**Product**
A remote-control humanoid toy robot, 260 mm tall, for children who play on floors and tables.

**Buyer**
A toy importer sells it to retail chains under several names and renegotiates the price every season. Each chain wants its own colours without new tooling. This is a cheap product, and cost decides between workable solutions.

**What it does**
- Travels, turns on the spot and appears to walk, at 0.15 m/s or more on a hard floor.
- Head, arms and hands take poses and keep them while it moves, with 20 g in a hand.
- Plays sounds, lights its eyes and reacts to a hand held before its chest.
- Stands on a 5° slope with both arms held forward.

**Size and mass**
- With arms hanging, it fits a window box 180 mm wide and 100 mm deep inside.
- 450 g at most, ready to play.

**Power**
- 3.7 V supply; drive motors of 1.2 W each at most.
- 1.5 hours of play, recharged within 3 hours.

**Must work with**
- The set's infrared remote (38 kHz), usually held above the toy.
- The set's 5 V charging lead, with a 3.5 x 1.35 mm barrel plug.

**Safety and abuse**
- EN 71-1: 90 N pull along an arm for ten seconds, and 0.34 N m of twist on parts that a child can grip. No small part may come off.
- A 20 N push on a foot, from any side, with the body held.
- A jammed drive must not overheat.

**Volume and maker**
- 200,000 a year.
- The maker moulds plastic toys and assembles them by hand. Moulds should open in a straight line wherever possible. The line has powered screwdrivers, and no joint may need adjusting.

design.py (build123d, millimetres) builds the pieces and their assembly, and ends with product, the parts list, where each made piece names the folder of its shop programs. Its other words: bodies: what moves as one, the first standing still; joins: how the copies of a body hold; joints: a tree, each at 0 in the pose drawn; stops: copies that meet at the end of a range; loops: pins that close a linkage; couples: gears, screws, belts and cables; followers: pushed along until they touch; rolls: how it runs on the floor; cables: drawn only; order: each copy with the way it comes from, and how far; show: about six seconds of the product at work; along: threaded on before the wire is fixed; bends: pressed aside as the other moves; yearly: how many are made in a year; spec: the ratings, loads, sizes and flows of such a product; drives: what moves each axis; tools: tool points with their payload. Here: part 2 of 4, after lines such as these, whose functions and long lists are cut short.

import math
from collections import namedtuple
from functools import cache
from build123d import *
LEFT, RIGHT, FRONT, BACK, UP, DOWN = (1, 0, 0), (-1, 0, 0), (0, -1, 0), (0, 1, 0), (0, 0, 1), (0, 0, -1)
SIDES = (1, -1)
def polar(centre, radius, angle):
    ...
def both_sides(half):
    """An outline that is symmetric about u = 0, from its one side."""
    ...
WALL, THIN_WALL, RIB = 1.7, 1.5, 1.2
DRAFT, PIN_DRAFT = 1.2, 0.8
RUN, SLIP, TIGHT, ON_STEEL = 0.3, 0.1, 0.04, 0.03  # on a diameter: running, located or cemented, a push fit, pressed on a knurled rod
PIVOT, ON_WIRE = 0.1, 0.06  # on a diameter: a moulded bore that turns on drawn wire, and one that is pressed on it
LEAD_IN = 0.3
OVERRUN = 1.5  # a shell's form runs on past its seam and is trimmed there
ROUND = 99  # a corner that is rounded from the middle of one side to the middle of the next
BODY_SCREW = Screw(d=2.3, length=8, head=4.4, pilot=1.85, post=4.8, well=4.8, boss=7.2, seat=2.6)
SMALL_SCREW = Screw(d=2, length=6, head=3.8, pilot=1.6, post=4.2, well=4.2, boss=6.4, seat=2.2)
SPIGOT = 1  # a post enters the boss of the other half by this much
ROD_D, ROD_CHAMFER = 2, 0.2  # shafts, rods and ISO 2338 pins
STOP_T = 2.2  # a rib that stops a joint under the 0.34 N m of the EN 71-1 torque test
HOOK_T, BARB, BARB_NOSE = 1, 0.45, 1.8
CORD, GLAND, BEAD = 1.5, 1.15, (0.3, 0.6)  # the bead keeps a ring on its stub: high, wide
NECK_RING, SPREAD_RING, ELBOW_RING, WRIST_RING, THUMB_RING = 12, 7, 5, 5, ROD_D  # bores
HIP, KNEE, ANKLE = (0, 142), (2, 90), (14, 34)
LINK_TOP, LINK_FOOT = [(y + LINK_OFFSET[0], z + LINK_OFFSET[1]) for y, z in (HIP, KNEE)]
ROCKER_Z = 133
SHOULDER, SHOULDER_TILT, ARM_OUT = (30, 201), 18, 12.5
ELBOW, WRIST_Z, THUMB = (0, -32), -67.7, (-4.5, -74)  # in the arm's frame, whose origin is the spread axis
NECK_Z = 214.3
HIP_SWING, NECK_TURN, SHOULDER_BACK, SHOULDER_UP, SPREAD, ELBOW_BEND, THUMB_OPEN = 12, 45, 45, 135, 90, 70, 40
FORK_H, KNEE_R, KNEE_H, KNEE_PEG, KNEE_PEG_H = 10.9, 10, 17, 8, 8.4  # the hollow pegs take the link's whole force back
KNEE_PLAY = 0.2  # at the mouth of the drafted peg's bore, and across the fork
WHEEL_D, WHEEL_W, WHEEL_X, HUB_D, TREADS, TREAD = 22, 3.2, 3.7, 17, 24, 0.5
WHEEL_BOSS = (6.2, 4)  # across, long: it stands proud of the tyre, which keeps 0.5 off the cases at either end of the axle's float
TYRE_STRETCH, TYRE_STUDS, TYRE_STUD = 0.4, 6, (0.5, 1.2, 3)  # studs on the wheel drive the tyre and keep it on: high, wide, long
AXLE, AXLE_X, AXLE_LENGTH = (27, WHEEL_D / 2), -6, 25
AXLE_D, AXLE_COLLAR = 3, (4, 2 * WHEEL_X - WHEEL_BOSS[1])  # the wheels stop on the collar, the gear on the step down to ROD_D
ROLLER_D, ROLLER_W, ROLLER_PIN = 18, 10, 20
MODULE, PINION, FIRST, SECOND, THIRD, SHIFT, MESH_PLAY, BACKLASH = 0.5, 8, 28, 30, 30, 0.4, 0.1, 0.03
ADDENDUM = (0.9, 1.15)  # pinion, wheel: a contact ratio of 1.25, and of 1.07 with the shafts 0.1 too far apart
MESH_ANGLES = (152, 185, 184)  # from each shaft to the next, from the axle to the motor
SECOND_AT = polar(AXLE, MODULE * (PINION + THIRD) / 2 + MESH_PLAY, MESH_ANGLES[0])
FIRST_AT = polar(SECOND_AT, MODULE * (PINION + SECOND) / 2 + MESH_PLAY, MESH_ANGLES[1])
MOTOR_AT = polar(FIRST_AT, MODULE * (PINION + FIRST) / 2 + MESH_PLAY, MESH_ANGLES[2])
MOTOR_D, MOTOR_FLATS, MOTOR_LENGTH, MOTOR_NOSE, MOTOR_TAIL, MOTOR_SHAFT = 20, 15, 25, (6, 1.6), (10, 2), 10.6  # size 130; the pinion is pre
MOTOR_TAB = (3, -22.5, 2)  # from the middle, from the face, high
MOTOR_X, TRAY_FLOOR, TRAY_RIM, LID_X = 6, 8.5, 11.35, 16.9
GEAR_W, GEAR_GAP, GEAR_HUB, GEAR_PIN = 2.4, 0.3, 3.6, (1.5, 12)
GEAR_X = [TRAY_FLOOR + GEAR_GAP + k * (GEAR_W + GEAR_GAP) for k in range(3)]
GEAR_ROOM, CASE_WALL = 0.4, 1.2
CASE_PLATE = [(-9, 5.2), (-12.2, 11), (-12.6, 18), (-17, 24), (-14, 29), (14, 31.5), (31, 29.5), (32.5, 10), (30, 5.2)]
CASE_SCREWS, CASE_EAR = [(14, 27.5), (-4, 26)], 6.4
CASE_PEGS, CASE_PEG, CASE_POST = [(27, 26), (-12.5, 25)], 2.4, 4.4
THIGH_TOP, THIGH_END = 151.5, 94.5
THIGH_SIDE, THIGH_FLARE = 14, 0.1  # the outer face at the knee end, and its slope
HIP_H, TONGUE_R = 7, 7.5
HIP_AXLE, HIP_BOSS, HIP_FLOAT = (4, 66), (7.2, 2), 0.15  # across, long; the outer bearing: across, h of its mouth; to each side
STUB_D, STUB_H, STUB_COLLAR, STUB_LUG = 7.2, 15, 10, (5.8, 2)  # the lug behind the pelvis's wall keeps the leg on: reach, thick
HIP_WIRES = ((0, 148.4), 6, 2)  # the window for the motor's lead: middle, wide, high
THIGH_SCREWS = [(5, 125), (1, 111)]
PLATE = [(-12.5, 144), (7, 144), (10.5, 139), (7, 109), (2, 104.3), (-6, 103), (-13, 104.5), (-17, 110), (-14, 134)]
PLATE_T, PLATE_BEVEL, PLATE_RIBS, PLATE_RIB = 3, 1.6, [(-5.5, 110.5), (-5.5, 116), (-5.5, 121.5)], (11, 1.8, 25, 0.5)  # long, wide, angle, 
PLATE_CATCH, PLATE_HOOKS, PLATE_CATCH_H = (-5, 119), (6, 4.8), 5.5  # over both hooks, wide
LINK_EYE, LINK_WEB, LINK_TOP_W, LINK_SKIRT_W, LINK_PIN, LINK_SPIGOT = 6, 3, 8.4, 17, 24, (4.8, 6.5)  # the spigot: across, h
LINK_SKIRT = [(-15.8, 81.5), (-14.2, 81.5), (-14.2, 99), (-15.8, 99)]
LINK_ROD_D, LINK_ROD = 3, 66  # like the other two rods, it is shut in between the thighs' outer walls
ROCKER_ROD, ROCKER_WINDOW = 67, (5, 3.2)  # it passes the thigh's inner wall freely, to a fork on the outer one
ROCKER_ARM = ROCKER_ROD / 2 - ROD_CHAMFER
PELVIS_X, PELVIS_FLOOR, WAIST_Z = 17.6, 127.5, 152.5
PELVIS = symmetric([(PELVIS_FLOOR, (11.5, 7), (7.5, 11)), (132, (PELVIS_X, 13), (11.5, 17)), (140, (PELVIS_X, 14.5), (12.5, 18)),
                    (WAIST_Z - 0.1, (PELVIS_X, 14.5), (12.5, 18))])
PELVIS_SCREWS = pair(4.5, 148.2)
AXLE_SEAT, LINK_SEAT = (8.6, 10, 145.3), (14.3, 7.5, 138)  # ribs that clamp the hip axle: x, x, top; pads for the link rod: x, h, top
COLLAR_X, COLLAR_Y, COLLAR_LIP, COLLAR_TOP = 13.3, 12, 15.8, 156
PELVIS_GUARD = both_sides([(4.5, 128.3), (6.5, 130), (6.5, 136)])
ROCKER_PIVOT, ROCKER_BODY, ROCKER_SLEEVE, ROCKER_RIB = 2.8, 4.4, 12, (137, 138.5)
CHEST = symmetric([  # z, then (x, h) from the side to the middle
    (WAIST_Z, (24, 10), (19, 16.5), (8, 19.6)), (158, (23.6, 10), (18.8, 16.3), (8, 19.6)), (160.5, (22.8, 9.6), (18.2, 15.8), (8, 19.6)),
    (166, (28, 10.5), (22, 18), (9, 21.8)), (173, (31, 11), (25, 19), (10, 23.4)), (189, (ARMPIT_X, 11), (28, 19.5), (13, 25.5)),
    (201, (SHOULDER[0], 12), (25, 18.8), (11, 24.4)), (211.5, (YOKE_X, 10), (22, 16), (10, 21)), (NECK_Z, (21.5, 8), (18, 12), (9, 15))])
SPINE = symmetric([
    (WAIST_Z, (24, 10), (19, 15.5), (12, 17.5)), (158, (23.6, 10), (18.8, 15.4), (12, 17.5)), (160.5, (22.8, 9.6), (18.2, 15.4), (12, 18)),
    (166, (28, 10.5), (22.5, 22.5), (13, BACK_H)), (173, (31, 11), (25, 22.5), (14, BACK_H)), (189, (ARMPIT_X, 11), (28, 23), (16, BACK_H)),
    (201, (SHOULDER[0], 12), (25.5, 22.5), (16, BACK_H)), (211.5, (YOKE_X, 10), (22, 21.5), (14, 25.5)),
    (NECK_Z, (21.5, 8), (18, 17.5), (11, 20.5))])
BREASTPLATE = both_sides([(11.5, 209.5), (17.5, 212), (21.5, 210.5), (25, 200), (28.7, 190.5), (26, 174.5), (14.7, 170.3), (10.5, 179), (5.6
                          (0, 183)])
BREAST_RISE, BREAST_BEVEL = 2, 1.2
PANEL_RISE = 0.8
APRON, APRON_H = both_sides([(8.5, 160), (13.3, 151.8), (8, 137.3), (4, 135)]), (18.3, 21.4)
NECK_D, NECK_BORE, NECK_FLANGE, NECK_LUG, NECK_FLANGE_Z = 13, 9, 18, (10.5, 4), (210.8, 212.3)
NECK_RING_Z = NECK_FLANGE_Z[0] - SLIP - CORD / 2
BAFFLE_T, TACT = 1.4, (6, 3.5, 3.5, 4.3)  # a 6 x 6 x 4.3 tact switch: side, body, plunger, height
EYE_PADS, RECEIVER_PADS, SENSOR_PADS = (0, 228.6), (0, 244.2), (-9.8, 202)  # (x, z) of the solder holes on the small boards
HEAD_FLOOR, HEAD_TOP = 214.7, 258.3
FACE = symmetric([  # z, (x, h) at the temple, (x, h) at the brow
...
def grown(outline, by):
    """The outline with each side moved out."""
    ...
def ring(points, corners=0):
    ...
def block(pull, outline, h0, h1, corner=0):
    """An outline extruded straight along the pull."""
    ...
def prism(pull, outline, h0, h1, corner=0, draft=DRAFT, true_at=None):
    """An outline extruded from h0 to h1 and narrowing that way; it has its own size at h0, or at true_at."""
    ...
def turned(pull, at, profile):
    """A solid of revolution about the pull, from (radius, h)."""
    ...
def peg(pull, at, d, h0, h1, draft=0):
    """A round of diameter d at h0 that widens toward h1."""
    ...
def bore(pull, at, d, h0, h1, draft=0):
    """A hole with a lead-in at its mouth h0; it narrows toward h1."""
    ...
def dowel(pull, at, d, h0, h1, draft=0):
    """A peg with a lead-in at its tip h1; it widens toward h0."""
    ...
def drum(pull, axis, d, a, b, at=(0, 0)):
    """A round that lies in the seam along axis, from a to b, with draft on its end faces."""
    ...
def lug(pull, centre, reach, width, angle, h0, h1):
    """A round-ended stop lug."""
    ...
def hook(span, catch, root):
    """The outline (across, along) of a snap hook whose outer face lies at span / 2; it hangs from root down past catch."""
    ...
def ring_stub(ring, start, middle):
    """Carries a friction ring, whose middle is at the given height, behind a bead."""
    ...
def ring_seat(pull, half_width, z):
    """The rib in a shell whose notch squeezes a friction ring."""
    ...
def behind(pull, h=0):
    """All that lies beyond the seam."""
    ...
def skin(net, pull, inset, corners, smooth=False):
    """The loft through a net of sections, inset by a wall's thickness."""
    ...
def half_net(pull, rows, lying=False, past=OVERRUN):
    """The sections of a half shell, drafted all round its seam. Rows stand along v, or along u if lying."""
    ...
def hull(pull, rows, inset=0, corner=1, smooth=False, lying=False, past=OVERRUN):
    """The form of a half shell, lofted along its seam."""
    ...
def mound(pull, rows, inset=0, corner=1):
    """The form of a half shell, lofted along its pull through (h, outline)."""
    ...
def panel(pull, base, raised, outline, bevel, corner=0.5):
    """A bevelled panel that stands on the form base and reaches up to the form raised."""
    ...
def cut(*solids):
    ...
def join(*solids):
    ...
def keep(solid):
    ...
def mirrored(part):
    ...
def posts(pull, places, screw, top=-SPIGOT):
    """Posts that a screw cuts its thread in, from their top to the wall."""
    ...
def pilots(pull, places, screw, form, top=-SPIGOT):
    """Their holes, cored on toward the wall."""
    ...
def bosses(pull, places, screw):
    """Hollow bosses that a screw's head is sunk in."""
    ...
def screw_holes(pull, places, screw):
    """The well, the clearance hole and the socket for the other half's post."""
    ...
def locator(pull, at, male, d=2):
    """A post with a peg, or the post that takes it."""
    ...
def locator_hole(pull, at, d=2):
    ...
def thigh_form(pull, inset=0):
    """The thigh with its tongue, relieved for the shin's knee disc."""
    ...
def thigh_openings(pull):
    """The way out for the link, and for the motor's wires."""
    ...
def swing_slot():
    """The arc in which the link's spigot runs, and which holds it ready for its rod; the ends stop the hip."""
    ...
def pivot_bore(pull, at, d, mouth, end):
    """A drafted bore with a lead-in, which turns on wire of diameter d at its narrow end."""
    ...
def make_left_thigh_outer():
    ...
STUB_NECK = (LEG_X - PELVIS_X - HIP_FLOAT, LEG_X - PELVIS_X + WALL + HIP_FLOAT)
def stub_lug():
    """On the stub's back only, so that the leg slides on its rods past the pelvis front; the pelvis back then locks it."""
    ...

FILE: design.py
@cache
def make_left_thigh_inner():
    with BuildPart() as shell:
        add(thigh_form(RIGHT))
        join(peg(RIGHT, HIP, STUB_COLLAR, HIP_H - 1, STUB_NECK[0]), dowel(RIGHT, HIP, STUB_D, HIP_H, STUB_H, PIN_DRAFT), stub_lug())
        with BuildPart(mode=Mode.SUBTRACT):
            join(thigh_form(RIGHT, WALL), behind(RIGHT), *thigh_openings(RIGHT))
            cut(*posts(RIGHT, THIGH_SCREWS, BODY_SCREW))
        cut(*pilots(RIGHT, THIGH_SCREWS, BODY_SCREW, thigh_form(RIGHT)), bore(RIGHT, KNEE, KNEE_PEG + KNEE_PLAY, FORK_H - KNEE_PLAY, 5))
        cut(peg(RIGHT, HIP, HIP_AXLE[0] + PIVOT, STUB_H - 2, HIP_H - WALL - 1, PIN_DRAFT), bore(RIGHT, HIP, HIP_AXLE[0] + PIVOT, STUB_H, STUB_H - 2))
        cut(swing_slot(), *(block(RIGHT, outline, HIP_H - WALL - 0.5, HIP_H + 1, 0.8)
                            for outline in (around((HIP[0], ROCKER_Z), *ROCKER_WINDOW), around(*HIP_WIRES))))
    return shell.part


def make_right_thigh_outer():
    return mirrored(make_left_thigh_outer())


def make_right_thigh_inner():
    return mirrored(make_left_thigh_inner())


def thigh_side(z):
    return THIGH_SIDE - (z - THIGH_END) * THIGH_FLARE


@cache
def make_left_thigh_plate():
    """Covers the thigh's screws; its pegs lie in the screw wells, and two hooks hold it."""
    long, wide, angle, deep = PLATE_RIB
    with BuildPart() as plate:
        add(Solid.make_loft([ring([Vector(thigh_side(z) + h, y, z) for y, z in grown(PLATE, -inset)], 2.5)
                             for h, inset in ((0, 0), (1.2, 0.2), (PLATE_T, PLATE_BEVEL))], ruled=True))
        for y, z in PLATE_RIBS:
            with BuildSketch(Plane((thigh_side(z) + PLATE_T - deep, y, z), (0, 1, 0), (1, 0, THIGH_FLARE))):
                SlotOverall(long, wide, rotation=angle)
            extrude(amount=1, taper=-15, mode=Mode.SUBTRACT)
        for at in THIGH_SCREWS:
            tip, well = thigh_side(at[1]) - 3.5, BODY_SCREW.well + 2 * (thigh_side(at[1]) - 3.5 - BODY_SCREW.seat) * slope(PIN_DRAFT)
            add(peg(LEFT, at, well - SLIP, tip, thigh_side(at[1]) + 1, PIN_DRAFT))
            cut(peg(LEFT, at, well - 2 * RIB, thigh_side(at[1]) + 0.5, tip - 1, PIN_DRAFT))
        (y, z), (span, width) = PLATE_CATCH, PLATE_HOOKS
        join(*(block(UP, [(h, y + side * u) for u, h in hook(span, PLATE_CATCH_H, thigh_side(z) + 1)], z - width / 2, z + width / 2)
               for side in SIDES))
    return plate.part


def make_right_thigh_plate():
    return mirrored(make_left_thigh_plate())


def make_leg_link():
    """With the thigh it makes the parallelogram that keeps the sole level; its skirt fills the knee gap."""
    web = [(LINK_TOP[0] + 2.7, LINK_TOP[1]), (LINK_TOP[0] - 2.7, LINK_TOP[1]), (LINK_SKIRT[3][0] + 0.8, LINK_SKIRT[3][1] - 1),
           (LINK_SKIRT[0][0] + 0.8, LINK_FOOT[1] - 1), (LINK_FOOT[0] + 1.2, LINK_FOOT[1] - 1)]
    with BuildPart() as link:
        add(block(LEFT, web, -LINK_WEB / 2, LINK_WEB / 2))
        for pull in (LEFT, RIGHT):
            join(peg(pull, LINK_TOP, LINK_EYE, LINK_TOP_W / 2, 0, PIN_DRAFT), peg(pull, LINK_FOOT, LINK_EYE, LINK_SKIRT_W / 2, 0, PIN_DRAFT))
            join(peg(pull, LINK_TOP, *LINK_SPIGOT, LINK_TOP_W / 2 - 1, PIN_DRAFT), prism(pull, LINK_SKIRT, 0, LINK_SKIRT_W / 2, draft=PIN_DRAFT))
        for pull in (LEFT, RIGHT):
            cut(pivot_bore(pull, LINK_TOP, LINK_ROD_D, LINK_SPIGOT[1], 0), pivot_bore(pull, LINK_FOOT, LINK_ROD_D, LINK_SKIRT_W / 2, 0))
    return link.part


# ======================================================================== Wheel drive

def tip_radius(teeth):
    return MODULE * (teeth / 2 + (ADDENDUM[0] + SHIFT if teeth == PINION else ADDENDUM[1] - SHIFT))


def gear_face(teeth, angle):
    """Involute teeth, 20 degrees, with one tooth on the given angle; pinions are shifted out and wheels in."""
    shift, alpha = SHIFT if teeth == PINION else -SHIFT, math.radians(20)
    pitch, tip = MODULE * teeth / 2, tip_radius(teeth)
    base, root = pitch * math.cos(alpha), pitch + MODULE * (shift - 1.25)
    involute = lambda a: math.tan(a) - a
    half = lambda r: math.degrees((MODULE * (math.pi / 2 + 2 * shift * math.tan(alpha)) - BACKLASH) / (2 * pitch) + involute(alpha) - involute(math.acos(min(base / r, 1))))
    radii = [base + (tip - base) * share for share in (0, 0.1, 0.35, 0.65, 1)]
    edges = []
    for k in range(teeth):
        middle = angle + 360 * k / teeth
        rise, fall = [[polar((0, 0), r, middle + way * half(r)) for r in radii] for way in (-1, 1)]
        start, end, gap, following = [polar((0, 0), root, middle + a) for a in (-half(base), half(base), 180 / teeth, 360 / teeth - half(base))]
        edges += [Edge.make_line(start, rise[0]), Edge.make_spline([Vector(p) for p in rise]), Edge.make_line(rise[-1], fall[-1]),
                  Edge.make_spline([Vector(p) for p in reversed(fall)]), Edge.make_line(fall[0], end), Edge.make_three_point_arc(end, gap, following)]
    return Face(Wire(edges))


def wheel_face(teeth, angle):
    """A wheel with a gap on the given angle."""
    return gear_face(teeth, angle + 180 / teeth)


def make_motor_pinion():
    with BuildPart() as pinion:
        extrude(gear_face(PINION, MESH_ANGLES[2] - 180), amount=2 * GEAR_W + GEAR_GAP, dir=UP)
        cut(peg(UP, (0, 0), ROD_D - 0.02, -1, 9))
    return pinion.part


def make_first_gear():
    with BuildPart() as gear:
        extrude(wheel_face(FIRST, MESH_ANGLES[2]), amount=GEAR_W, dir=UP)
        extrude(gear_face(PINION, MESH_ANGLES[1] - 180), amount=GEAR_W + 2 * GEAR_GAP, dir=DOWN)
        add(peg(DOWN, (0, 0), GEAR_HUB - 0.5, GEAR_W, 2 * GEAR_W + 2.5 * GEAR_GAP))
        cut(peg(UP, (0, 0), GEAR_PIN[0] + SLIP, -9, 9))
    return gear.part


def make_second_gear():
    with BuildPart() as gear:
        extrude(wheel_face(SECOND, MESH_ANGLES[1]), amount=GEAR_W, dir=UP)
        extrude(gear_face(PINION, MESH_ANGLES[0] - 180), amount=GEAR_W + 1.5 * GEAR_GAP, dir=DOWN)
        add(peg(UP, (0, 0), GEAR_HUB, 1, 2 * GEAR_W + 1.5 * GEAR_GAP))
        cut(peg(UP, (0, 0), GEAR_PIN[0] + SLIP, -9, 9))
    return gear.part


def make_axle_gear():
    with BuildPart() as gear:
        extrude(wheel_face(THIRD, MESH_ANGLES[0]), amount=GEAR_W, dir=UP)
        cut(bore(UP, (0, 0), ROD_D - ON_STEEL, 0, 9))
    return gear.part


def steel_rod(d, length):
    with BuildPart() as rod:
        Cylinder(d / 2, length, align=(Align.CENTER, Align.CENTER, Align.MIN))
        chamfer(rod.edges().filter_by(GeomType.CIRCLE), ROD_CHAMFER)
    return rod.part


def axle_profile():
    """(radius, length) from the end that carries the first wheel."""
    (collar, long), seat, shank, step = AXLE_COLLAR, AXLE_D / 2, ROD_D / 2, GEAR_X[0] - AXLE_X
    start, end = -AXLE_X - long / 2, -AXLE_X + long / 2
    return [(0, 0), (seat - ROD_CHAMFER, 0), (seat, ROD_CHAMFER), (seat, start), (collar / 2, start), (collar / 2, end), (seat, end),
            (seat, step - ROD_CHAMFER / 2), (seat - ROD_CHAMFER / 2, step), (shank, step), (shank, AXLE_LENGTH - ROD_CHAMFER),
            (shank - ROD_CHAMFER, AXLE_LENGTH), (0, AXLE_LENGTH)]


def make_axle():
    """Each wheel and the gear go over their own knurl only, up to a shoulder. The knurls are drawn plain"""
    with BuildPart() as axle:
        add(turned(UP, (0, 0), axle_profile()))
    return axle.part


def spoked_disc(d, width, hub, web):
    """A hub and a rim on a middle web."""
    with BuildPart() as disc:
        Cylinder(d / 2, width)
        for pull in (UP, DOWN):
            lean = (width - web) / 2 * slope(3)
            cut(turned(pull, (0, 0), [(hub / 2 + lean, web / 2), (d / 2 - THIN_WALL - lean, web / 2), (d / 2 - THIN_WALL, width / 2),
                                      (hub / 2, width / 2)]))
    return disc.part


def tyre_studs(d):
    high, wide, long = TYRE_STUD
    bead = turned(UP, (0, 0), [(d / 2 - high, -wide / 2 - high), (d / 2 + high, -wide / 2), (d / 2 + high, wide / 2),
                               (d / 2 - high, wide / 2 + high)])
    stud = bead & block(UP, rect(0, d, -long / 2, long / 2), -WHEEL_W, WHEEL_W)
    return [stud.rotate(Axis.Z, 360 * k / TYRE_STUDS) for k in range(TYRE_STUDS)]


def make_wheel():
    with BuildPart() as wheel:
        add(spoked_disc(HUB_D, WHEEL_W, WHEEL_BOSS[0] - 1, THIN_WALL))
        chamfer(wheel.edges().filter_by(GeomType.CIRCLE).group_by(SortBy.RADIUS)[-1], LEAD_IN)
        join(*tyre_studs(HUB_D), *(peg(pull, (0, 0), WHEEL_BOSS[0], WHEEL_BOSS[1] / 2, 0, 3) for pull in (UP, DOWN)))
        cut(*(bore(pull, (0, 0), AXLE_D - ON_STEEL, WHEEL_BOSS[1] / 2, 0) for pull in (UP, DOWN)))
    return wheel.part


def make_tyre():
    """Ribbed for grip, and stretched over the wheel."""
    with BuildPart() as tyre:
        with BuildSketch():
            Circle(WHEEL_D / 2)
            Circle((HUB_D - TYRE_STRETCH) / 2, mode=Mode.SUBTRACT)
            with PolarLocations(WHEEL_D / 2, TREADS, start_angle=180 / TREADS):
                Circle(TREAD, mode=Mode.SUBTRACT)
        extrude(amount=WHEEL_W / 2, both=True)
        cut(*tyre_studs(HUB_D - TYRE_STRETCH / 2))
    return tyre.part


def make_roller():
    with BuildPart() as roller:
        add(spoked_disc(ROLLER_D, ROLLER_W, 5, 2))
        keep(turned(UP, (0, 0), [(0, -ROLLER_W), (ROLLER_D / 2 - 0.4, -ROLLER_W), (ROLLER_D / 2, 0), (ROLLER_D / 2 - 0.4, ROLLER_W), (0, ROLLER_W)]))  # crowned
        cut(*(bore(pull, (0, 0), ROD_D + 0.34, ROLLER_W / 2, 0, PIN_DRAFT) for pull in (UP, DOWN)))
    return roller.part


def motor_shape(grow, h0, h1):
    """The can's outline, grown, from the open end h0 of its cup to h1."""
    return peg(RIGHT, MOTOR_AT, MOTOR_D + 2 * grow, h1, h0, PIN_DRAFT) & prism(RIGHT, around(MOTOR_AT, 2 * MOTOR_D, MOTOR_FLATS + 2 * grow), h0, h1,
            draft=PIN_DRAFT, true_at=h1)


MOTOR_END = MOTOR_LENGTH - MOTOR_X + SLIP


def motor_window():
    """Leaves the motor's tabs free."""
    return prism(RIGHT, around((MOTOR_AT[0], MOTOR_AT[1] + MOTOR_FLATS / 2 + 1.5), 11, 5), MOTOR_END + 3, MOTOR_END - 6)


def make_motor_case():
    """The motor's cup on the plate that hangs the drive in the foot and bears the axle's collar between the wheels."""
    with BuildPart() as case:
        join(block(RIGHT, CASE_PLATE, -CASE_WALL, CASE_WALL, 2.5), motor_shape(CASE_WALL, 0, MOTOR_END + CASE_WALL))
        join(*(peg(LEFT, at, SMALL_SCREW.post, MOTOR_X + SPIGOT, 0, PIN_DRAFT) for at in CASE_SCREWS))
        cut(motor_shape(SLIP / 2, -2, MOTOR_END), motor_window(), peg(RIGHT, MOTOR_AT, MOTOR_TAIL[0] + SLIP, 0, 30))
        cut(bore(RIGHT, AXLE, AXLE_COLLAR[0] + 0.2, CASE_WALL, -5), *(peg(LEFT, at, CASE_PEG + SLIP, -5, 5) for at in CASE_PEGS))
        cut(*(bore(LEFT, at, SMALL_SCREW.pilot, MOTOR_X + SPIGOT, 0, PIN_DRAFT) for at in CASE_SCREWS))
    return case.part


GEAR_POCKETS = [(AXLE, tip_radius(THIRD)), (SECOND_AT, tip_radius(SECOND)), (FIRST_AT, tip_radius(FIRST)), (MOTOR_AT, 4.2)]


def gear_ears(h0, h1):
    """The outline's two screw ears."""
    ways = [(at, (centre[0] - at[0], centre[1] - at[1])) for at, centre in zip(CASE_SCREWS, ((13.8, 21), (1, 16)))]
    return [s for at, (du, dv) in ways
            for s in (peg(LEFT, at, CASE_EAR, h1, h0, PIN_DRAFT),
                      prism(LEFT, [polar(p, 1.9, math.degrees(math.atan2(dv, du)) + a)
                                   for p, a in ((at, 90), (at, -90), ((at[0] + du, at[1] + dv), -90), ((at[0] + du, at[1] + dv), 90))], h0, h1,
                            draft=PIN_DRAFT))]


def gear_pockets(grow, h0, h1, pockets=GEAR_POCKETS):
    return [peg(LEFT, at, 2 * (r + GEAR_ROOM + grow), h0, h1, PIN_DRAFT) for at, r in pockets]


def make_gear_case():
    with BuildPart() as case:
        join(*gear_pockets(CASE_WALL, TRAY_RIM, MOTOR_X), *gear_ears(MOTOR_X, TRAY_RIM))
        cut(*gear_pockets(0, TRAY_FLOOR, TRAY_RIM + 1))
        cut(bore(LEFT, MOTOR_AT, MOTOR_NOSE[0] + SLIP, MOTOR_X, TRAY_RIM), bore(RIGHT, AXLE, AXLE_D + 0.2, -MOTOR_X, -TRAY_RIM))
        cut(*(bore(LEFT, at, GEAR_PIN[0] + SLIP / 2, TRAY_FLOOR, MOTOR_X + 1) for at in (FIRST_AT, SECOND_AT)))
        for at in CASE_SCREWS:
            cut(peg(LEFT, at, SMALL_SCREW.d + 0.2, MOTOR_X, 20, PIN_DRAFT), peg(LEFT, at, SMALL_SCREW.post + SLIP, 0, MOTOR_X + SPIGOT))
    return case.part


LID_POCKETS = [(AXLE, 2.2), *GEAR_POCKETS[1:]]


def make_gear_lid():
    """Its dome covers the first two stages; its flange closes the axle gear's pocket."""
    with BuildPart() as lid:
        join(*gear_pockets(CASE_WALL, TRAY_RIM + CASE_WALL, TRAY_RIM, GEAR_POCKETS[:1]), *gear_ears(TRAY_RIM, TRAY_RIM + CASE_WALL))
        join(*gear_pockets(CASE_WALL - 0.1, LID_X + CASE_WALL, TRAY_RIM, LID_POCKETS))
        join(*(peg(LEFT, at, 4.4, LID_X + 3.3, LID_X + 1, 5) for at in (AXLE, FIRST_AT, SECOND_AT)))
        cut(*gear_pockets(0, LID_X, TRAY_RIM - 1, LID_POCKETS))
        cut(bore(LEFT, AXLE, ROD_D + 0.2, LID_X, LID_X + 2.3), *(bore(LEFT, at, GEAR_PIN[0] + SLIP / 2, LID_X, LID_X + 2.3)
                for at in (FIRST_AT, SECOND_AT)))
        cut(*(peg(LEFT, at, SMALL_SCREW.d + 0.2, 0, 20) for at in CASE_SCREWS))
    return lid.part


def make_motor():
    """Size 130, with its face at z = 0 and two solder tabs on the upper flat."""
    across, along, high = MOTOR_TAB
    with BuildPart() as motor:
        with BuildSketch():
            Circle(MOTOR_D / 2)
            Rectangle(MOTOR_D, MOTOR_FLATS, mode=Mode.INTERSECT)
        extrude(amount=-MOTOR_LENGTH)
        join(peg(UP, (0, 0), MOTOR_NOSE[0], 0, MOTOR_NOSE[1]), peg(DOWN, (0, 0), MOTOR_TAIL[0], MOTOR_LENGTH, MOTOR_LENGTH + MOTOR_TAIL[1]))
        cut(*(block(UP, around((side * across, MOTOR_FLATS / 2), 3, 2 * high), -MOTOR_LENGTH, along + 2) for side in SIDES))
        join(*(block(UP, around((side * across, MOTOR_FLATS / 2 - high / 2), 0.4, high), along - 1, along + 1) for side in SIDES))
        cut(peg(UP, (0, 0), ROD_D + SLIP / 2, -MOTOR_LENGTH + 1, 5))
    return motor.part


def make_motor_shaft():
    with BuildPart() as shaft:
        add(dowel(UP, (0, 0), ROD_D, -MOTOR_LENGTH + 1.1, MOTOR_SHAFT))
    return shaft.part


def make_capacitor():
    """100 nF across the motor's tabs."""
    with BuildPart() as capacitor:
        add(peg(UP, (0, 2.6), 3.6, -0.9, 0.9))
        for side in SIDES:
            add(block(UP, shifted([(0.6, 2), (0.6, 2.4), (MOTOR_TAB[0] + 0.2, 2.4), (MOTOR_TAB[0] + 0.2, 0), (MOTOR_TAB[0] - 0.2, 0),
                                   (MOTOR_TAB[0] - 0.2, 2)], 0, 0, side), -0.2, 0.2))
    return capacitor.part


# ======================================================================== Pelvis

@cache
def pelvis_form(pull, inset=0):
    """The block between the thighs, and the lipped collar by which the torso holds it."""
    with BuildPart() as form:
        add(hull(pull, PELVIS, inset))
        add(prism(pull, rect(inset - COLLAR_X, COLLAR_X - inset, WAIST_Z - 4, COLLAR_TOP - 0.5 + 2 * inset), -OVERRUN - 0.2 - inset / 2,
                  COLLAR_Y - inset, true_at=0))
        if not inset:
            add(prism(pull, rect(-COLLAR_LIP, COLLAR_LIP, WAIST_Z + WALL + 0.1, COLLAR_TOP), -OVERRUN, COLLAR_Y, draft=PIN_DRAFT, true_at=0))
    return form.part


def pelvis_openings(pull):
    """The ways for the hip stubs and the motors' leads, the axle's seats, the rocker's slots and its pivots."""
    sweep = (HIP[1] - ROCKER_Z) * slope(HIP_SWING) * PELVIS_X / ROCKER_ARM + ROD_D / 2 + 0.5
    (at, _, high), inside = HIP_WIRES, PELVIS_X - WALL - 0.5
    return [*(peg(way, HIP, STUB_D + RUN + 0.2, inside, 20) for way in (LEFT, RIGHT)), peg(LEFT, HIP, HIP_AXLE[0] - TIGHT, -inside, inside),
            *(prism(pull, shifted(rect(inside, 20, at[1] - high / 2, at[1] + high / 2), 0, 0, side), -2, 2, true_at=2) for side in SIDES),
            prism(pull, rect(-20, 20, ROCKER_Z - 1.4, ROCKER_Z + 1.4), -2, sweep),
            peg(UP, (0, 0), ROCKER_PIVOT + 0.15, PELVIS_FLOOR - 1, ROCKER_RIB[1] + 1)]


def link_rod_seat(way):
    return bore(way, LINK_TOP, LINK_ROD_D - ON_WIRE, PELVIS_X - 0.2, LINK_SEAT[0] - 1)


def pelvis_half(pull):
    front, (low, high), (near, far, top) = pull == FRONT, ROCKER_RIB, AXLE_SEAT
    cradle = both_sides([(far, low), (far, top), (near, top), (near, high)])  # bears the rocker's upper pivot and the hip axle
    with BuildPart() as shell:
        add(pelvis_form(pull))
        if front:
            add(hull(pull, PELVIS, -0.8) & prism(pull, PELVIS_GUARD, 8, 22, 0.5, 3) - block(pull, grown(APRON, 0.3), 0, 30))
        with BuildPart(mode=Mode.SUBTRACT):
            join(pelvis_form(pull, WALL), behind(pull))
            cut(*(posts if front else bosses)(pull, PELVIS_SCREWS, BODY_SCREW), prism(pull, cradle, 25, 0, draft=PIN_DRAFT, true_at=0))
            if front:
                x, h, z = LINK_SEAT
                cut(*(prism(pull, shifted(rect(x, PELVIS_X, PELVIS_FLOOR, z), 0, 0, side), 25, h, draft=PIN_DRAFT, true_at=h) for side in SIDES))
        cut(*pelvis_openings(pull))
        if front:
            cut(*pilots(pull, PELVIS_SCREWS, BODY_SCREW, pelvis_form(pull)), link_rod_seat(LEFT), link_rod_seat(RIGHT))
        else:
            cut(*screw_holes(pull, PELVIS_SCREWS, BODY_SCREW))
    return shell.part


def make_pelvis_front():
    return pelvis_half(FRONT)


def make_pelvis_back():
    return pelvis_half(BACK)


def make_rocker_sleeve():
    """Turns upright in the pelvis and carries the rocker rod."""
    with BuildPart() as sleeve:
        add(peg(UP, (0, 0), ROCKER_PIVOT, PELVIS_FLOOR + 0.2 - ROCKER_Z, ROCKER_RIB[1] - ROCKER_Z))
        add(peg(UP, (0, 0), ROCKER_BODY, PELVIS_FLOOR + WALL + 0.2 - ROCKER_Z, ROCKER_RIB[0] - 0.2 - ROCKER_Z))
        join(*(peg(pull, (0, 0), ROCKER_BODY - 0.3, ROCKER_SLEEVE / 2, 0, PIN_DRAFT) for pull in (LEFT, RIGHT)))
        cut(*(bore(pull, (0, 0), ROD_D - ON_WIRE, ROCKER_SLEEVE / 2, 0) for pull in (LEFT, RIGHT)))
    return sleeve.part


def make_rocker_rod():
    return steel_rod(ROD_D, ROCKER_ROD)


def make_link_rod():
    return steel_rod(LINK_ROD_D, LINK_ROD)


def make_hip_axle():
    return steel_rod(*HIP_AXLE)


# ======================================================================== Shoulder

@cache
def cap_form(pull, inset=0):
    return mound(pull, CAP, inset, 1.8)


def cap_openings(pull):
    """The slot in which the arm is spread, its two ends the stops, and the hollow of the root."""
    slot = [(-ARM_NECK_H, ARM_NECK_H), (-ARM_NECK_H, -20), (20, -20), (20, ARM_NECK_H)]
    return [prism(pull, slot, -2, CAP_SLOT_H, draft=PIN_DRAFT, true_at=3), peg(LEFT, (0, 0), ROOT_BORE, -8, ROOT_X[1] + 1.2)]


def cap_well():
    return peg(BACK, (0, 0), BODY_SCREW.well, SPREAD_SEAT, 20, PIN_DRAFT)


@cache
def cap_half(pull):
    """Half of the cap and of its root; the screw on the spread axis is tight on the front's post, and the back's ring presses on the arm."""
    front, (neck, flange, end) = pull == FRONT, ROOT_X
    screw, post_end = BODY_SCREW, BALL_W + RUN
    with BuildPart() as shell:
        join(cap_form(pull), prism(pull, CAP_PANEL, *CAP_PANEL_H, 1, 25), prism(pull, CAP_FIN, -OVERRUN, CAP_FIN_H, draft=12, true_at=0))
        join(peg(LEFT, (0, 0), ROOT_D, -11, neck - 0.5), drum(pull, LEFT, ROOT_FLANGE, neck, flange))
        add(Solid.extrude(Face(Wire.make_polygon([Vector(flange + 0.5, *polar((0, 0), ROOT_KEY, 90 * k)) for k in range(4)])),
                          (end - flange - 0.5, 0, 0)))
        if front:
            add(lug(LEFT, (0, 0), *ROOT_LUG, 180, neck - 0.15, flange + 0.15))
        with BuildPart(mode=Mode.SUBTRACT):
            join(cap_form(pull, THIN_WALL), behind(pull), *cap_openings(pull))
            cut(peg(pull, (0, 0), SPREAD_RING, BALL_W if front else post_end, 20, PIN_DRAFT), locator(pull, CAP_PEG, front, CAP_PEG_D))
            cut(prism(pull, rect(*ROOT_PAD), 20, 0, draft=PIN_DRAFT, true_at=0) - peg(LEFT, (0, 0), ROOT_BORE, -8, ROOT_X[1]))
            if not front:
                cut(peg(pull, (0, 0), SPREAD_RING + 2 * CORD + RUN, BALL_W + GLAND, 20, PIN_DRAFT))
        if front:
            add(dowel(pull, (0, 0), screw.post, BALL_W + 1, -post_end, PIN_DRAFT))
            cut(*pilots(pull, [(0, 0)], screw, cap_form(pull), -post_end))
        else:
            cut(cap_well(), peg(pull, (0, 0), screw.d + 0.2, 0, 10), locator_hole(pull, CAP_PEG, CAP_PEG_D))
    return shell.part


def make_left_cap_front():
    return cap_half(FRONT)


def make_left_cap_back():
    return cap_half(BACK)


def make_right_cap_front():
    return mirrored(cap_half(FRONT))


def make_right_cap_back():
    return mirrored(cap_half(BACK))


def make_detent_wheel():
    """Pushed on the square end of the cap's root, whose halves it binds; a rib of the torso keeps it there."""
    with BuildPart() as wheel:
        with BuildSketch():
            Polygon(*(polar((0, 0), r, 360 / DETENT_TEETH * (k + share)) for k in range(DETENT_TEETH)
                      for r, share in ((DETENT_R - DETENT_DEPTH, 0), (DETENT_R, 0.4), (DETENT_R, 0.6))), align=None)
            RegularPolygon(ROOT_KEY - TIGHT * 0.7, 4, mode=Mode.SUBTRACT)
        extrude(amount=DETENT_W / 2, both=True)
    return wheel.part

def make_detent_strip():
    """A tapered leaf with a plain back, whose full ends lie in the torso and whose nose clicks in the wheel."""
    length, thick, wide = STRIP
    seat, relief = STRIP_SPAN / 2, thick - STRIP_WAIST
    nose = -STRIP_Z - (DETENT_R - DETENT_DEPTH) + STRIP_PRELOAD - 0.1
    with BuildPart() as strip:
        with BuildSketch():
            Polygon(*both_sides([(length / 2 - STRIP_TAPER[0], -thick), (length / 2, STRIP_TAPER[1] - thick), (length / 2, 0), (seat + relief, 0),
                                 (seat, -relief), (nose + 0.1, 0), (0.1, nose)]), align=None)
        extrude(amount=wide / 2, both=True)
    return strip.part


# ======================================================================== Upper arm

@cache
def upper_arm_form(pull, inset=0):
    with BuildPart() as form:
        join(hull(pull, UPPER_ARM, inset, 0.8), hull(pull, ARM_NECK, inset * 0.9, 0.8, past=2 * OVERRUN),
             drum(pull, BACK, 2 * (BALL_R - inset), inset - BALL_W, BALL_W - inset))
    return form.part


def upper_arm_openings(pull):
    """The eye on the spread axis, and the mouth of the fork, whose ends stop the elbow."""
    reach, width = ELBOW_LUG
    half = reach * math.sin(math.radians(ELBOW_BEND / 2)) + width / 2
    return [peg(BACK, (0, 0), BODY_SCREW.post + 0.4, -7, 7), prism(pull, rect(-half, half, ELBOW[1] - ELBOW_R - 1, UPPER_ARM[0][0] + THIN_WALL + 0.6),
            -2, ELBOW_H[0], draft=PIN_DRAFT, true_at=1)]


def upper_arm(pull):
    """One side, for either arm; the screw on the elbow axis is tight on the post, and the ring round the post presses on the forearm's tongue."""
    outer, (low, high), screw = pull == LEFT, ELBOW_H, SMALL_SCREW
    with BuildPart() as shell:
        add(upper_arm_form(pull))
        add(turned(pull, ELBOW, [(0, low), (ELBOW_R, low), (ELBOW_R - 0.1, high - 0.6), (ELBOW_R - 0.6, high), (0, high)]))
        add(prism(pull, rect(0.5 - ELBOW_R, ELBOW_R - 0.5, ELBOW[1], UPPER_ARM[0][0] + 1), low, high - 1.1))
        with BuildPart(mode=Mode.SUBTRACT):
            join(upper_arm_form(pull, THIN_WALL), behind(pull), *upper_arm_openings(pull))
            cut(*(posts if outer else bosses)(pull, [UPPER_ARM_SCREW], screw))
        if outer:
            cut(*pilots(pull, [UPPER_ARM_SCREW], screw, upper_arm_form(pull)))
            cut(peg(pull, ELBOW, ELBOW_WELL[0], ELBOW_WELL[1], high + 1, PIN_DRAFT),
                peg(pull, ELBOW, ELBOW_RING + 2 * CORD + 2 * RUN, low - RUN + GLAND, low - 1, PIN_DRAFT))
            add(dowel(pull, ELBOW, ELBOW_POST, low + GLAND, -low, PIN_DRAFT))
            cut(bore(pull, ELBOW, screw.pilot, -low, low - 1, PIN_DRAFT))
        else:
            cut(peg(pull, ELBOW, screw.d + 0.2, 0, high), *screw_holes(pull, [UPPER_ARM_SCREW], screw))
            cut(turned(pull, ELBOW, [(0, ELBOW_SEAT), (3.8, ELBOW_SEAT), (4.6, high + 0.1), (0, high + 0.1)]))
    return shell.part


def make_upper_arm_outer():
    return upper_arm(LEFT)


def make_upper_arm_inner():
    return upper_arm(RIGHT)


def make_elbow_cap():
    """Cemented in the elbow's outer ear."""
    (d, thick), deep = ELBOW_CAP, ELBOW_H[1] - ELBOW_WELL[1] - RUN
    r = ELBOW_WELL[0] / 2 + (ELBOW_H[1] - ELBOW_WELL[1]) * slope(PIN_DRAFT) - SLIP / 4
    with BuildPart() as cap:
        add(turned(UP, (0, 0), [(0, 0), (r - RIB, 0), (r - RIB + 0.05, -deep), (r - 0.3, -deep), (r - 0.02, 0.3 - deep), (r, 0), (d / 2, 0),
                                (d / 2 - 0.5, thick), (3, thick), (2.6, thick + 0.3), (0, thick + 0.3)]))
    return cap.part


# ======================================================================== Forearm

def tongue_face(pull):
    """The ring on the outer side presses the tongue against the inner ear."""
    return ELBOW_H[0] - (RUN if pull == LEFT else 0)


@cache
def forearm_form(pull, inset=0):
    tongue_h = tongue_face(pull) - inset
    with BuildPart() as form:
        add(hull(pull, FOREARM_OUTER if pull == LEFT else FOREARM_INNER, inset, 1.2))
        add(peg(pull, ELBOW, 2 * (ELBOW_TONGUE - 0.1 - inset), tongue_h, -OVERRUN - 0.2 - inset / 2, DRAFT))
        add(prism(pull, rect(inset + 0.7 - ELBOW_TONGUE, ELBOW_TONGUE - 0.7 - inset, ELBOW[1] - 11, ELBOW[1]), -OVERRUN - 0.2 - inset / 2,
                  tongue_h - 0.2, true_at=0))
    return form.part


def forearm_openings(pull):
    """The wrist's bearing, and the seat of its ring."""
    return [peg(UP, (0, 0), WRIST_D + RUN, WRIST_Z - 1, WRIST_Z + 3), peg(UP, (0, 0), WRIST_RING + 2 * GLAND, WRIST_RING_Z - 1, WRIST_RING_Z + 1)]


@cache
def forearm(pull):
    outer, screw = pull == LEFT, SMALL_SCREW
    with BuildPart() as shell:
        join(forearm_form(pull), lug(pull, ELBOW, *ELBOW_LUG, 90 + ELBOW_BEND / 2, -1, 2.5))
        if outer:
            add(panel(pull, forearm_form(pull), hull(pull, FOREARM_OUTER, -PANEL_RISE, 1.2), FOREARM_PANEL, 0.7))
        with BuildPart(mode=Mode.SUBTRACT):
            join(forearm_form(pull, THIN_WALL), behind(pull))
            cut(*(posts if outer else bosses)(pull, [FOREARM_SCREW], screw), locator(pull, FOREARM_PEG, outer), ring_seat(pull, 12, WRIST_RING_Z))
        cut(*forearm_openings(pull), bore(pull, ELBOW, ELBOW_POST + 0.5, tongue_face(pull), 1))
        if outer:
            cut(*pilots(pull, [FOREARM_SCREW], screw, forearm_form(pull)))
        else:
            cut(*screw_holes(pull, [FOREARM_SCREW], screw), locator_hole(pull, FOREARM_PEG))
    return shell.part


def make_left_forearm_outer():
    return forearm(LEFT)


def make_left_forearm_inner():
    return forearm(RIGHT)


def make_right_forearm_outer():
    return mirrored(forearm(LEFT))


def make_right_forearm_inner():
    return mirrored(forearm(RIGHT))


# ======================================================================== Hand

@cache
def hand_form(inset=0):
    return mound(LEFT, [(x, both_sides(side)) for x, side in HAND], inset, 1.2)


def hand_openings():
    """The inside of the claw, and the place of the palm's heel."""
    grip = block(BACK, [(-20, GRIP[0][1]), *GRIP, (-20, GRIP[-1][1])], -20, 20)
    return [grip, prism(LEFT, both_sides([(HEEL_Y + SLIP, HAND_TOP + 1), (HEEL_Y + SLIP, HAND_TOP - 4)]), -20, 0, true_at=0)]


def wrist_half(pull):
    """Half of the wrist's flanged peg, whose end carries the friction ring."""
    with BuildPart() as half:
        join(peg(UP, (0, 0), WRIST_D, HAND_TOP - 1, WRIST_FLANGE_Z[0] + 0.5), drum(pull, UP, WRIST_FLANGE, *WRIST_FLANGE_Z),
             ring_stub(WRIST_RING, WRIST_FLANGE_Z[1] - 0.5, WRIST_RING_Z))
        cut(behind(pull))
    return half.part


def wrist_bore():
    return peg(UP, (0, 0), WRIST_BORE, HAND_TOP - 0.2, WRIST_RING_Z + 2)


def thumb_box():
    """Its end keeps the thumb's pin in the palm's notches; its roof and floor stop the thumb's tail."""
    reach, width = THUMB_LUG
    half, end = reach * math.sin(math.radians(THUMB_OPEN / 2)) + width / 2, THUMB[0] + ROD_D / 2 + SLIP
    box = prism(LEFT, around((THUMB_Y, THUMB[1]), THUMB_PIN, 2 * (half + THUMB_BOX_T)), 12, end, draft=PIN_DRAFT, true_at=end)
    palm = block(BACK, shifted([PALM[-5], PALM[-6], (PALM[-5][0], PALM[-6][1])], 0, RUN), -15, 15)
    heel = block(BACK, rect(-10, RUN, PALM[-2][1] - SLIP, HAND_TOP), -15, 15)
    return box - palm - heel - prism(LEFT, around((THUMB_Y, THUMB[1]), THUMB_GAP, 2 * half), end - 1, 13, draft=PIN_DRAFT, true_at=end + 1)


@cache
def make_left_hand():
    """The back of the hand with the fingers."""
    with BuildPart() as hand:
        add(hand_form())
        for side in SIDES:
            add(prism(LEFT, shifted(rect(10.2, 11.9, KNUCKLE[1] - 4, KNUCKLE[1] + 4), 0, 0, side), -9, 9, true_at=-2)
                & lug(BACK, (KNUCKLE[0] - 12, KNUCKLE[1]), 12, KNUCKLE_D, 0, -15, 15))
        cut(*(hand_form(-1) & prism(LEFT, [(y - 0.9, -76), (y + 0.9, -76), (y + 0.3, -85), (y - 0.3, -85)], 14, 5, true_at=12) - hand_form(0.4)
              for y in HAND_VENTS))
        join(*(hand_form(-FINGER_RIDGE[2]) & prism(LEFT, around((0, z), *FINGER_RIDGE[:2]), 3, 14, 0.5, true_at=9) for z in FINGER_RIDGES))
        with BuildPart(mode=Mode.SUBTRACT):
            join(hand_form(THIN_WALL), *hand_openings())
            cut(*posts(LEFT, [PALM_SCREW], SMALL_SCREW, PALM_SEAT), thumb_box())
        add(wrist_half(LEFT))
        cut(wrist_bore(), *pilots(LEFT, [PALM_SCREW], SMALL_SCREW, hand_form(), PALM_SEAT))
    return hand.part


def make_right_hand():
    return mirrored(make_left_hand())


def thumb_window():
    return prism(RIGHT, around((THUMB_Y, THUMB[1] - 1), THUMB_GAP, 9), -3, 12, draft=PIN_DRAFT, true_at=-THUMB[0])


def palm_outline():
    return prism(RIGHT, both_sides([(HEEL_Y, HAND_TOP + 1), (HEEL_Y, HAND_TOP - 4.2), (PALM_Y, HAND_TOP - 7), (PALM_Y, -92), (PALM_Y - 1, -96),
                                    (PALM_Y - 3, -99)]), -4, 12, true_at=0)


def palm_well():
    return peg(RIGHT, PALM_SCREW, SMALL_SCREW.well, PALM_T - PALM_SEAT, 5)


@cache
def make_left_palm():
    """Closes the hand, lines the fingers and carries the thumb."""
    with BuildPart() as palm:
        add(block(BACK, PALM, -15, 15))
        keep(palm_outline())
        cut(*(prism(RIGHT, around((y, -93), 0.7, 8), 12, -1, true_at=0) & block(BACK, shifted(PALM[6:10] + [(-12, -88)], 0.1, -0.35), -15, 15)
              for y in FINGER_LINES))
        add(prism(RIGHT, around((THUMB_Y, THUMB[1]), THUMB_PIN, 4.4), 7.6, -THUMB[0] - 0.6, true_at=5)
            - block(LEFT, around((THUMB_Y, THUMB[1]), 20, ROD_D + 2 * SLIP), THUMB[0], 0) - peg(BACK, THUMB, ROD_D + 2 * SLIP, -15, 15))
        add(wrist_half(RIGHT))
        add(peg(RIGHT, PALM_SCREW, SMALL_SCREW.boss, -PALM_SEAT, -1.2))
        cut(wrist_bore(), thumb_window(), palm_well(), peg(RIGHT, PALM_SCREW, SMALL_SCREW.d + 0.2, -5, 5))
    return palm.part


def make_right_palm():
    return mirrored(make_left_palm())


def make_thumb():
    """Fast on its knurled pin; the ring on one side of its hub presses the other side against the palm."""
    rub, seat = (THUMB_GAP - SLIP) / 2, THUMB_GAP / 2 - GLAND
    with BuildPart() as thumb:
        join(block(UP, THUMB_SHAPE, -THUMB_W / 2, THUMB_W / 2, 1), peg(UP, (0, 0), 2 * THUMB_HUB, -rub, THUMB_W / 2))
        add(lug(UP, (0, 0), *THUMB_LUG, THUMB_OPEN / 2, -THUMB_W / 2, THUMB_W / 2))
        join(*(dowel(pull, at, THUMB_KNUCKLE[0], 1, THUMB_W / 2 + THUMB_KNUCKLE[1]) for at in THUMB_KNUCKLES for pull in (UP, DOWN)))
        cut(peg(UP, (0, 0), THUMB_RING + 2 * CORD + 2 * RUN, seat, THUMB_W))
        cut(bore(UP, (0, 0), ROD_D - ON_STEEL, seat, 0), bore(DOWN, (0, 0), ROD_D - ON_STEEL, rub, 0))
    return thumb.part


def make_thumb_pin():
    return steel_rod(ROD_D, THUMB_PIN)


# ======================================================================== Head

@cache
def head_form(pull, inset=0):
    return hull(pull, FACE if pull == FRONT else NAPE, inset, ROUND, smooth=True)


@cache
def skull(inset):
    """Both halves as one form."""
    face, nape = half_net(FRONT, FACE, past=0), half_net(BACK, NAPE, past=0)
    net = [[Vector(p.X, p.Y, a[0].Z) for p in a + b[-2:0:-1]] for a, b in zip(face, nape)]
    return skin(net, (0, 0, 0), inset, (0, *[ROUND] * 4) * 2, smooth=True)


def ear_place(side):
    return Pos(side * EAR_AT[0], 0, EAR_AT[1]) * Rot(0, side * EAR_TILT, 0)


def head_openings(pull):
    """The ways through neck and ears, and for the crest's hooks."""
    ears = [ear_place(side) * peg(LEFT, (0, 0), EAR_NECK - TIGHT, -4, 4) for side in SIDES]
    neck = [drum(pull, UP, NECK_BORE, NECK_RING_Z - 3, HEAD_FLOOR + SLIP), peg(UP, (0, 0), GROMMET_HOLE, NECK_Z, HEAD_FLOOR + 3)]
    (span, width), (low, high) = CREST_HOOKS, CREST_CATCH_Z
    slot = both_sides([((span + SLIP) / 2, low - 3), ((span + SLIP) / 2, high), (span / 2 + BARB + 2 * SLIP, high),
                       (span / 2 + BARB + 2 * SLIP, HEAD_TOP + 1)])
    return [*neck, *ears, block(pull, slot, -1, width / 2 + SLIP)]


def crown_window(pull):
    wide, h = CROWN_WINDOW
    return prism(pull, rect(-wide / 2, wide / 2, RECEIVER_Z - 1, HEAD_TOP + 1), -2, h, true_at=0)


def crest_catches(pull):
    """Two ribs under the crown that the crest's hooks catch under; in the back they run into the screw bosses."""
    span, low, thick = CREST_HOOKS[0], CREST_CATCH_Z[0], RIB if pull == FRONT else 2 * RIB
    return [prism(pull, shifted(rect((span + SLIP) / 2, span / 2 + thick, low, HEAD_TOP), 0, 0, side), 22, 0, draft=PIN_DRAFT, true_at=0)
            for side in SIDES]


def face_windows(grow=0):
    return [prism(FRONT, grown(outline, grow), 10, 30, 0.8, true_at=22) for outline in (VISOR, GEM)]


def receiver_cradle(pull):
    """Two ribs under the crown, notched for the remote's receiver."""
    wide, long, thick = RECEIVER
    ribs = [prism(pull, around((side * 2.2, RECEIVER_Z + 0.2), RIB - 0.2, 3.6), 22, 0, draft=PIN_DRAFT, true_at=0) for side in SIDES]
    return [rib - block(pull, rect(-wide, wide, RECEIVER_Z, HEAD_TOP), -1, long / 2 + SLIP) for rib in ribs]


def eye_board_rests():
    """Two cross-ribbed posts of the back stand behind the eye board, in line with the mask's ribs, and take a push on the visor."""
    tip = EYE_BOARD_T - EYE_BOARD_H + EYE_REST_GAP
    return [skull(WALL / 2) & prism(BACK, around(at, *size), 26, tip, draft=EYE_REST_DRAFT, true_at=tip)
            for at in MASK_RIBS for size in (EYE_REST, EYE_REST[::-1])]


def head_half(pull):
    front, form = pull == FRONT, head_form(pull)
    with BuildPart() as shell:
        join(form, peg(UP, (0, 0), NECK_D, NECK_FLANGE_Z[1] - 0.5, HEAD_FLOOR + 1), drum(pull, UP, NECK_FLANGE, *NECK_FLANGE_Z),
             ring_stub(NECK_RING, NECK_FLANGE_Z[0] + 0.5, NECK_RING_Z))
        join(*(ear_place(side) * drum(pull, LEFT, 2 * EAR[0][0] - 1.4, -side * 3.4, 0) for side in SIDES))
        if front:
            join(*(panel(pull, form, head_form(pull, -FACE_RISE), outline, 0.7) for outline in (BROW, CHIN)))
        else:
            add(lug(UP, (0, 0), *NECK_LUG, 90, NECK_FLANGE_Z[0] + 0.2, NECK_FLANGE_Z[1] - 0.2))
        with BuildPart(mode=Mode.SUBTRACT):
            join(head_form(pull, WALL), behind(pull), crown_window(pull))
            cut(*(ear_place(side) * prism(pull, shifted(rect(-EAR_GRIP, 1, -EAR_FLANGE / 2, EAR_FLANGE / 2), 0, 0, side), 20, 0, draft=PIN_DRAFT,
                                          true_at=EAR_FLANGE / 2) for side in SIDES))
            cut(*(posts if front else bosses)(pull, HEAD_SCREWS, SMALL_SCREW), *(locator(pull, at, not front) for at in HEAD_PEGS),
                *receiver_cradle(pull), *crest_catches(pull))
            if front:
                cut(*posts(pull, EYE_SCREWS, SMALL_SCREW, EYE_BOARD_H))
        cut(*head_openings(pull))
        if front:
            cut(*(block(way, VISOR_LAND, 12.8, 18) for way in (LEFT, RIGHT)))
            cut(*face_windows(), *pilots(pull, HEAD_SCREWS, SMALL_SCREW, form), *pilots(pull, EYE_SCREWS, SMALL_SCREW, form, EYE_BOARD_H),
                *(locator_hole(pull, at) for at in HEAD_PEGS))
        else:
            cut(*screw_holes(pull, HEAD_SCREWS, SMALL_SCREW))
            join(*eye_board_rests())
    return shell.part


def make_head_front():
    return head_half(FRONT)


def make_head_back():
    return head_half(BACK)


def make_visor():
    """Visor and brow gem on one flange, put in from inside."""
    face, flange, back = VISOR_DEPTH
    with BuildPart() as visor:
        add(head_form(FRONT, face) & prism(FRONT, VISOR_RIM, VISOR_BACK, 30, 1, true_at=15))
        with BuildPart(mode=Mode.SUBTRACT):
            add(block(FRONT, around((0, 238), 40, 30), 2, 31))
            cut(head_form(FRONT, flange), *face_windows(-SLIP))
        cut(head_form(FRONT, back) & prism(FRONT, around((0, EYE_Z), VISOR_INSIDE, 40), VISOR_BACK - 1, 30))
    return visor.part


def make_crest():
    """The remote's window; its stem holds the receiver down, and two hooks hold it in the head's seam."""
    d, hollow, end = CREST_STEM
    with BuildPart() as crest:
        add(skull(-CREST_GAP - CREST_T) & prism(UP, CREST, CREST_END, 265, 1.5, 3, true_at=HEAD_TOP - 2))
        with BuildPart(mode=Mode.SUBTRACT):
            add(skull(-CREST_GAP))
            cut(turned(UP, (0, 0), [(hollow / 2, end), (d / 2, end), (d / 2, HEAD_TOP + 2), (hollow / 2 - 0.1, HEAD_TOP + 2)]))
            (span, width), (low, high) = CREST_HOOKS, CREST_CATCH_Z
            outline = [*hook(span, low, HEAD_TOP + 2)[:-1], (span / 2, high), (span / 2 + BARB + SLIP, high), (span / 2 + BARB + SLIP, HEAD_TOP + 2)]
            cut(*(block(BACK, shifted(outline, 0, 0, side), -width / 2, width / 2) for side in SIDES))
    return crest.part


def make_ear():
    neck = EAR_GRIP + SLIP / 2
    with BuildPart() as ear:
        add(turned(UP, (0, 0), [(0, 3.6), (0.7, 3.6), (0.8, 1.4), (2, 1.4), (2.2, -neck - RIB), (EAR_FLANGE / 2, -neck - RIB), (EAR_FLANGE / 2, -neck), (EAR_NECK / 2, -neck),
                                (EAR_NECK / 2, 0), *EAR]))
        inside, wide, floor = EAR_NOTCH
        notch = prism(UP, rect(inside, inside + 3, -wide / 2, wide / 2), floor + 2, floor, draft=5, true_at=floor)
        cut(*(notch.rotate(Axis.Z, 360 * (k + 0.5) / EAR_NOTCHES) for k in range(EAR_NOTCHES)))
    return ear.part


def eye_dots():
    return [(side * EYE_X + i * DOT_PITCH, EYE_Z + k * DOT_PITCH) for side in SIDES for i in (-1, 0, 1) for k in (-1, 0, 1) if i or k]


def make_eye_mask():
    """A lamp box whose holes, each over a lamp, draw the two eyes; it also holds the visor in its window."""
    box = around((0, EYE_Z), *MASK)
    with BuildPart() as mask:
        add(prism(FRONT, box, EYE_BOARD_H, MASK_H, 1))
        join(*(head_form(FRONT, VISOR_DEPTH[2]) & prism(FRONT, around(at, RIB, MASK[1] - 3), MASK_H - 0.5, 25) for at in MASK_RIBS))
        add(block(FRONT, rect(-EYE_BOARD[0][0], EYE_BOARD[0][0], EYE_BOARD[0][1], EYE_Z - 5), EYE_BOARD_H, EYE_BOARD_H + BAFFLE_T, 1))
        cut(prism(FRONT, grown(box, -RIB), EYE_BOARD_H - 1, MASK_H - RIB, true_at=EYE_BOARD_H), block(FRONT, around(EYE_PADS, 7.4, 2.4), 0, MASK_H))
        with BuildSketch(Plane.XZ):
            with Locations(*eye_dots()):
                Circle(DOT_D / 2)
            with Locations(*EYE_SCREWS):
                Circle(SMALL_SCREW.post / 2 + SLIP)
        extrude(amount=MASK_H + 1, mode=Mode.SUBTRACT)
    return mask.part


def make_neck_grommet():
    """Keeps the head's wires on the neck's axis, where turning only twists them, and off the edges of the hole."""
    (d, lip), low, high = GROMMET_LIP, HEAD_FLOOR, HEAD_FLOOR + WALL + 0.2
    side = [(d / 2, low - lip), (d / 2, low), (GROMMET_HOLE / 2, low), (GROMMET_HOLE / 2, high), (d / 2, high), (d / 2, high + lip)]
    with BuildPart() as grommet:
        add(turned(UP, (0, 0), [(GROMMET_BORE / 2, low - lip), *side, (GROMMET_BORE / 2, high + lip)]))
    return grommet.part


def make_receiver():
    with BuildPart() as receiver:
        join(block(UP, around((0, 0), *RECEIVER[:2]), 0, RECEIVER[2]), dowel(UP, (0, 0), RECEIVER_LENS, RECEIVER[2], RECEIVER[2] + 2))
    return receiver.part


# ======================================================================== Torso

def arm_place(side):
    """The arm's frame: x along the shoulder axis, the origin on the spread axis."""
    return Pos(side * SHOULDER[0], 0, SHOULDER[1]) * Rot(0, -side * SHOULDER_TILT, 0) * Pos(side * ARM_OUT, 0, 0)


def at_shoulder(outline, side):
    """An outline of the left arm's frame, on the torso."""
    return [(p.X, p.Z) for p in ((arm_place(side) * Pos(side * x, 0, z)).position for x, z in outline)]


@cache
def torso_form(pull, inset=0):
    return hull(pull, CHEST if pull == FRONT else SPINE, inset, 1.5)


@cache
def breastplate(inset=0):
    """The raised chest, or the hollow behind it."""
    raised = torso_form(FRONT, inset - BREAST_RISE)
    if inset:
        return raised & prism(FRONT, grown(BREASTPLATE, -inset - BREAST_BEVEL), 5, 30, 0.5, 3, true_at=22)
    return panel(FRONT, torso_form(FRONT), raised, BREASTPLATE, BREAST_BEVEL)


def torso_openings(pull):
    """The bearings of neck and arms, and the mouth for the pelvis's collar."""
    arms = [arm_place(side) * peg(LEFT, (0, 0), ROOT_D + RUN, side * (1 - ARM_OUT), side * (ROOT_X[0] - 0.3)) for side in SIDES]
    deep = APRON_H[0] if pull == FRONT else COLLAR_Y + SLIP
    return [peg(UP, (0, 0), NECK_D + RUN, NECK_Z - 3, NECK_Z + 1), *arms,
            prism(pull, rect(-COLLAR_X - SLIP, COLLAR_X + SLIP, APRON[3][1] - 1, WAIST_Z + WALL + 0.6), -2, deep,
                  true_at=deep if pull == FRONT else 0)]


DETENT_X = ROOT_X[2] + DETENT_W / 2


def shoulder_ribs(pull):
    """A funnelled pocket for each detent strip's end and the arm's stop; in the front a guide that holds the strip upright, in the back a keeper for the wheel."""
    (length, thick, wide), (reach, width), (long, outward, sideways) = STRIP, ROOT_LUG, STRIP_FUNNEL
    x0, x1, z0, z1, seat = DETENT_X - (wide + RUN) / 2, DETENT_X + (wide + RUN) / 2, STRIP_Z - thick, STRIP_Z + RUN, STRIP_SPAN / 2
    pocket, mouth = rect(x0, x1, z0, z1), rect(x0 - sideways, x1 + sideways, z0 - outward, z1 + LEAD_IN)
    back = z0 - STRIP_ROOM
    guide = [(x0 - RIB, z1 - 0.5), (x0 - RIB, back - RIB), (x1 + RIB, back - RIB), (x1 + RIB, back + 0.5), (x1 + 0.1, back + 0.5), (x1 + 0.1, back),
             (x0 - 0.05, back), (x0 - 0.05, z1 - 0.5)]
    y, z = polar((0, 0), reach, 180 + (SHOULDER_BACK if pull == FRONT else -SHOULDER_UP))
    if pull == FRONT:
        stop, end = rect(ROOT_X[1], 0.6 - ARM_OUT, z - width / 2 - STOP_T, z - width / 2), -y - 1.5
    else:
        stop, end = rect(ROOT_X[1], 0.6 - ARM_OUT, z - STOP_T / 2, z + STOP_T / 2), y + width / 2
    ribs = []
    for side in SIDES:
        funnel = Solid.make_loft([ring([spot(pull, *p, h) for p in at_shoulder(outline, side)])
                                  for outline, h in ((mouth, seat - long), (pocket, seat), (pocket, length / 2 + RUN))], ruled=True)
        ribs.append(prism(pull, at_shoulder(grown(mouth, 0.7), side), 25, seat - long, draft=PIN_DRAFT, true_at=seat - long) - funnel)
        ribs.append(prism(pull, at_shoulder(stop, side), 25, end, draft=PIN_DRAFT, true_at=abs(y)))
        if pull == BACK:
            ribs.append(prism(pull, at_shoulder(rect(ROOT_X[2] - RUN - 1, ROOT_X[2] - RUN, -3.5, 2.5), side), 25, 3, draft=PIN_DRAFT, true_at=3))
        else:
            ribs.append(prism(pull, at_shoulder(guide, side), seat, 0.5, draft=PIN_DRAFT))
    return ribs
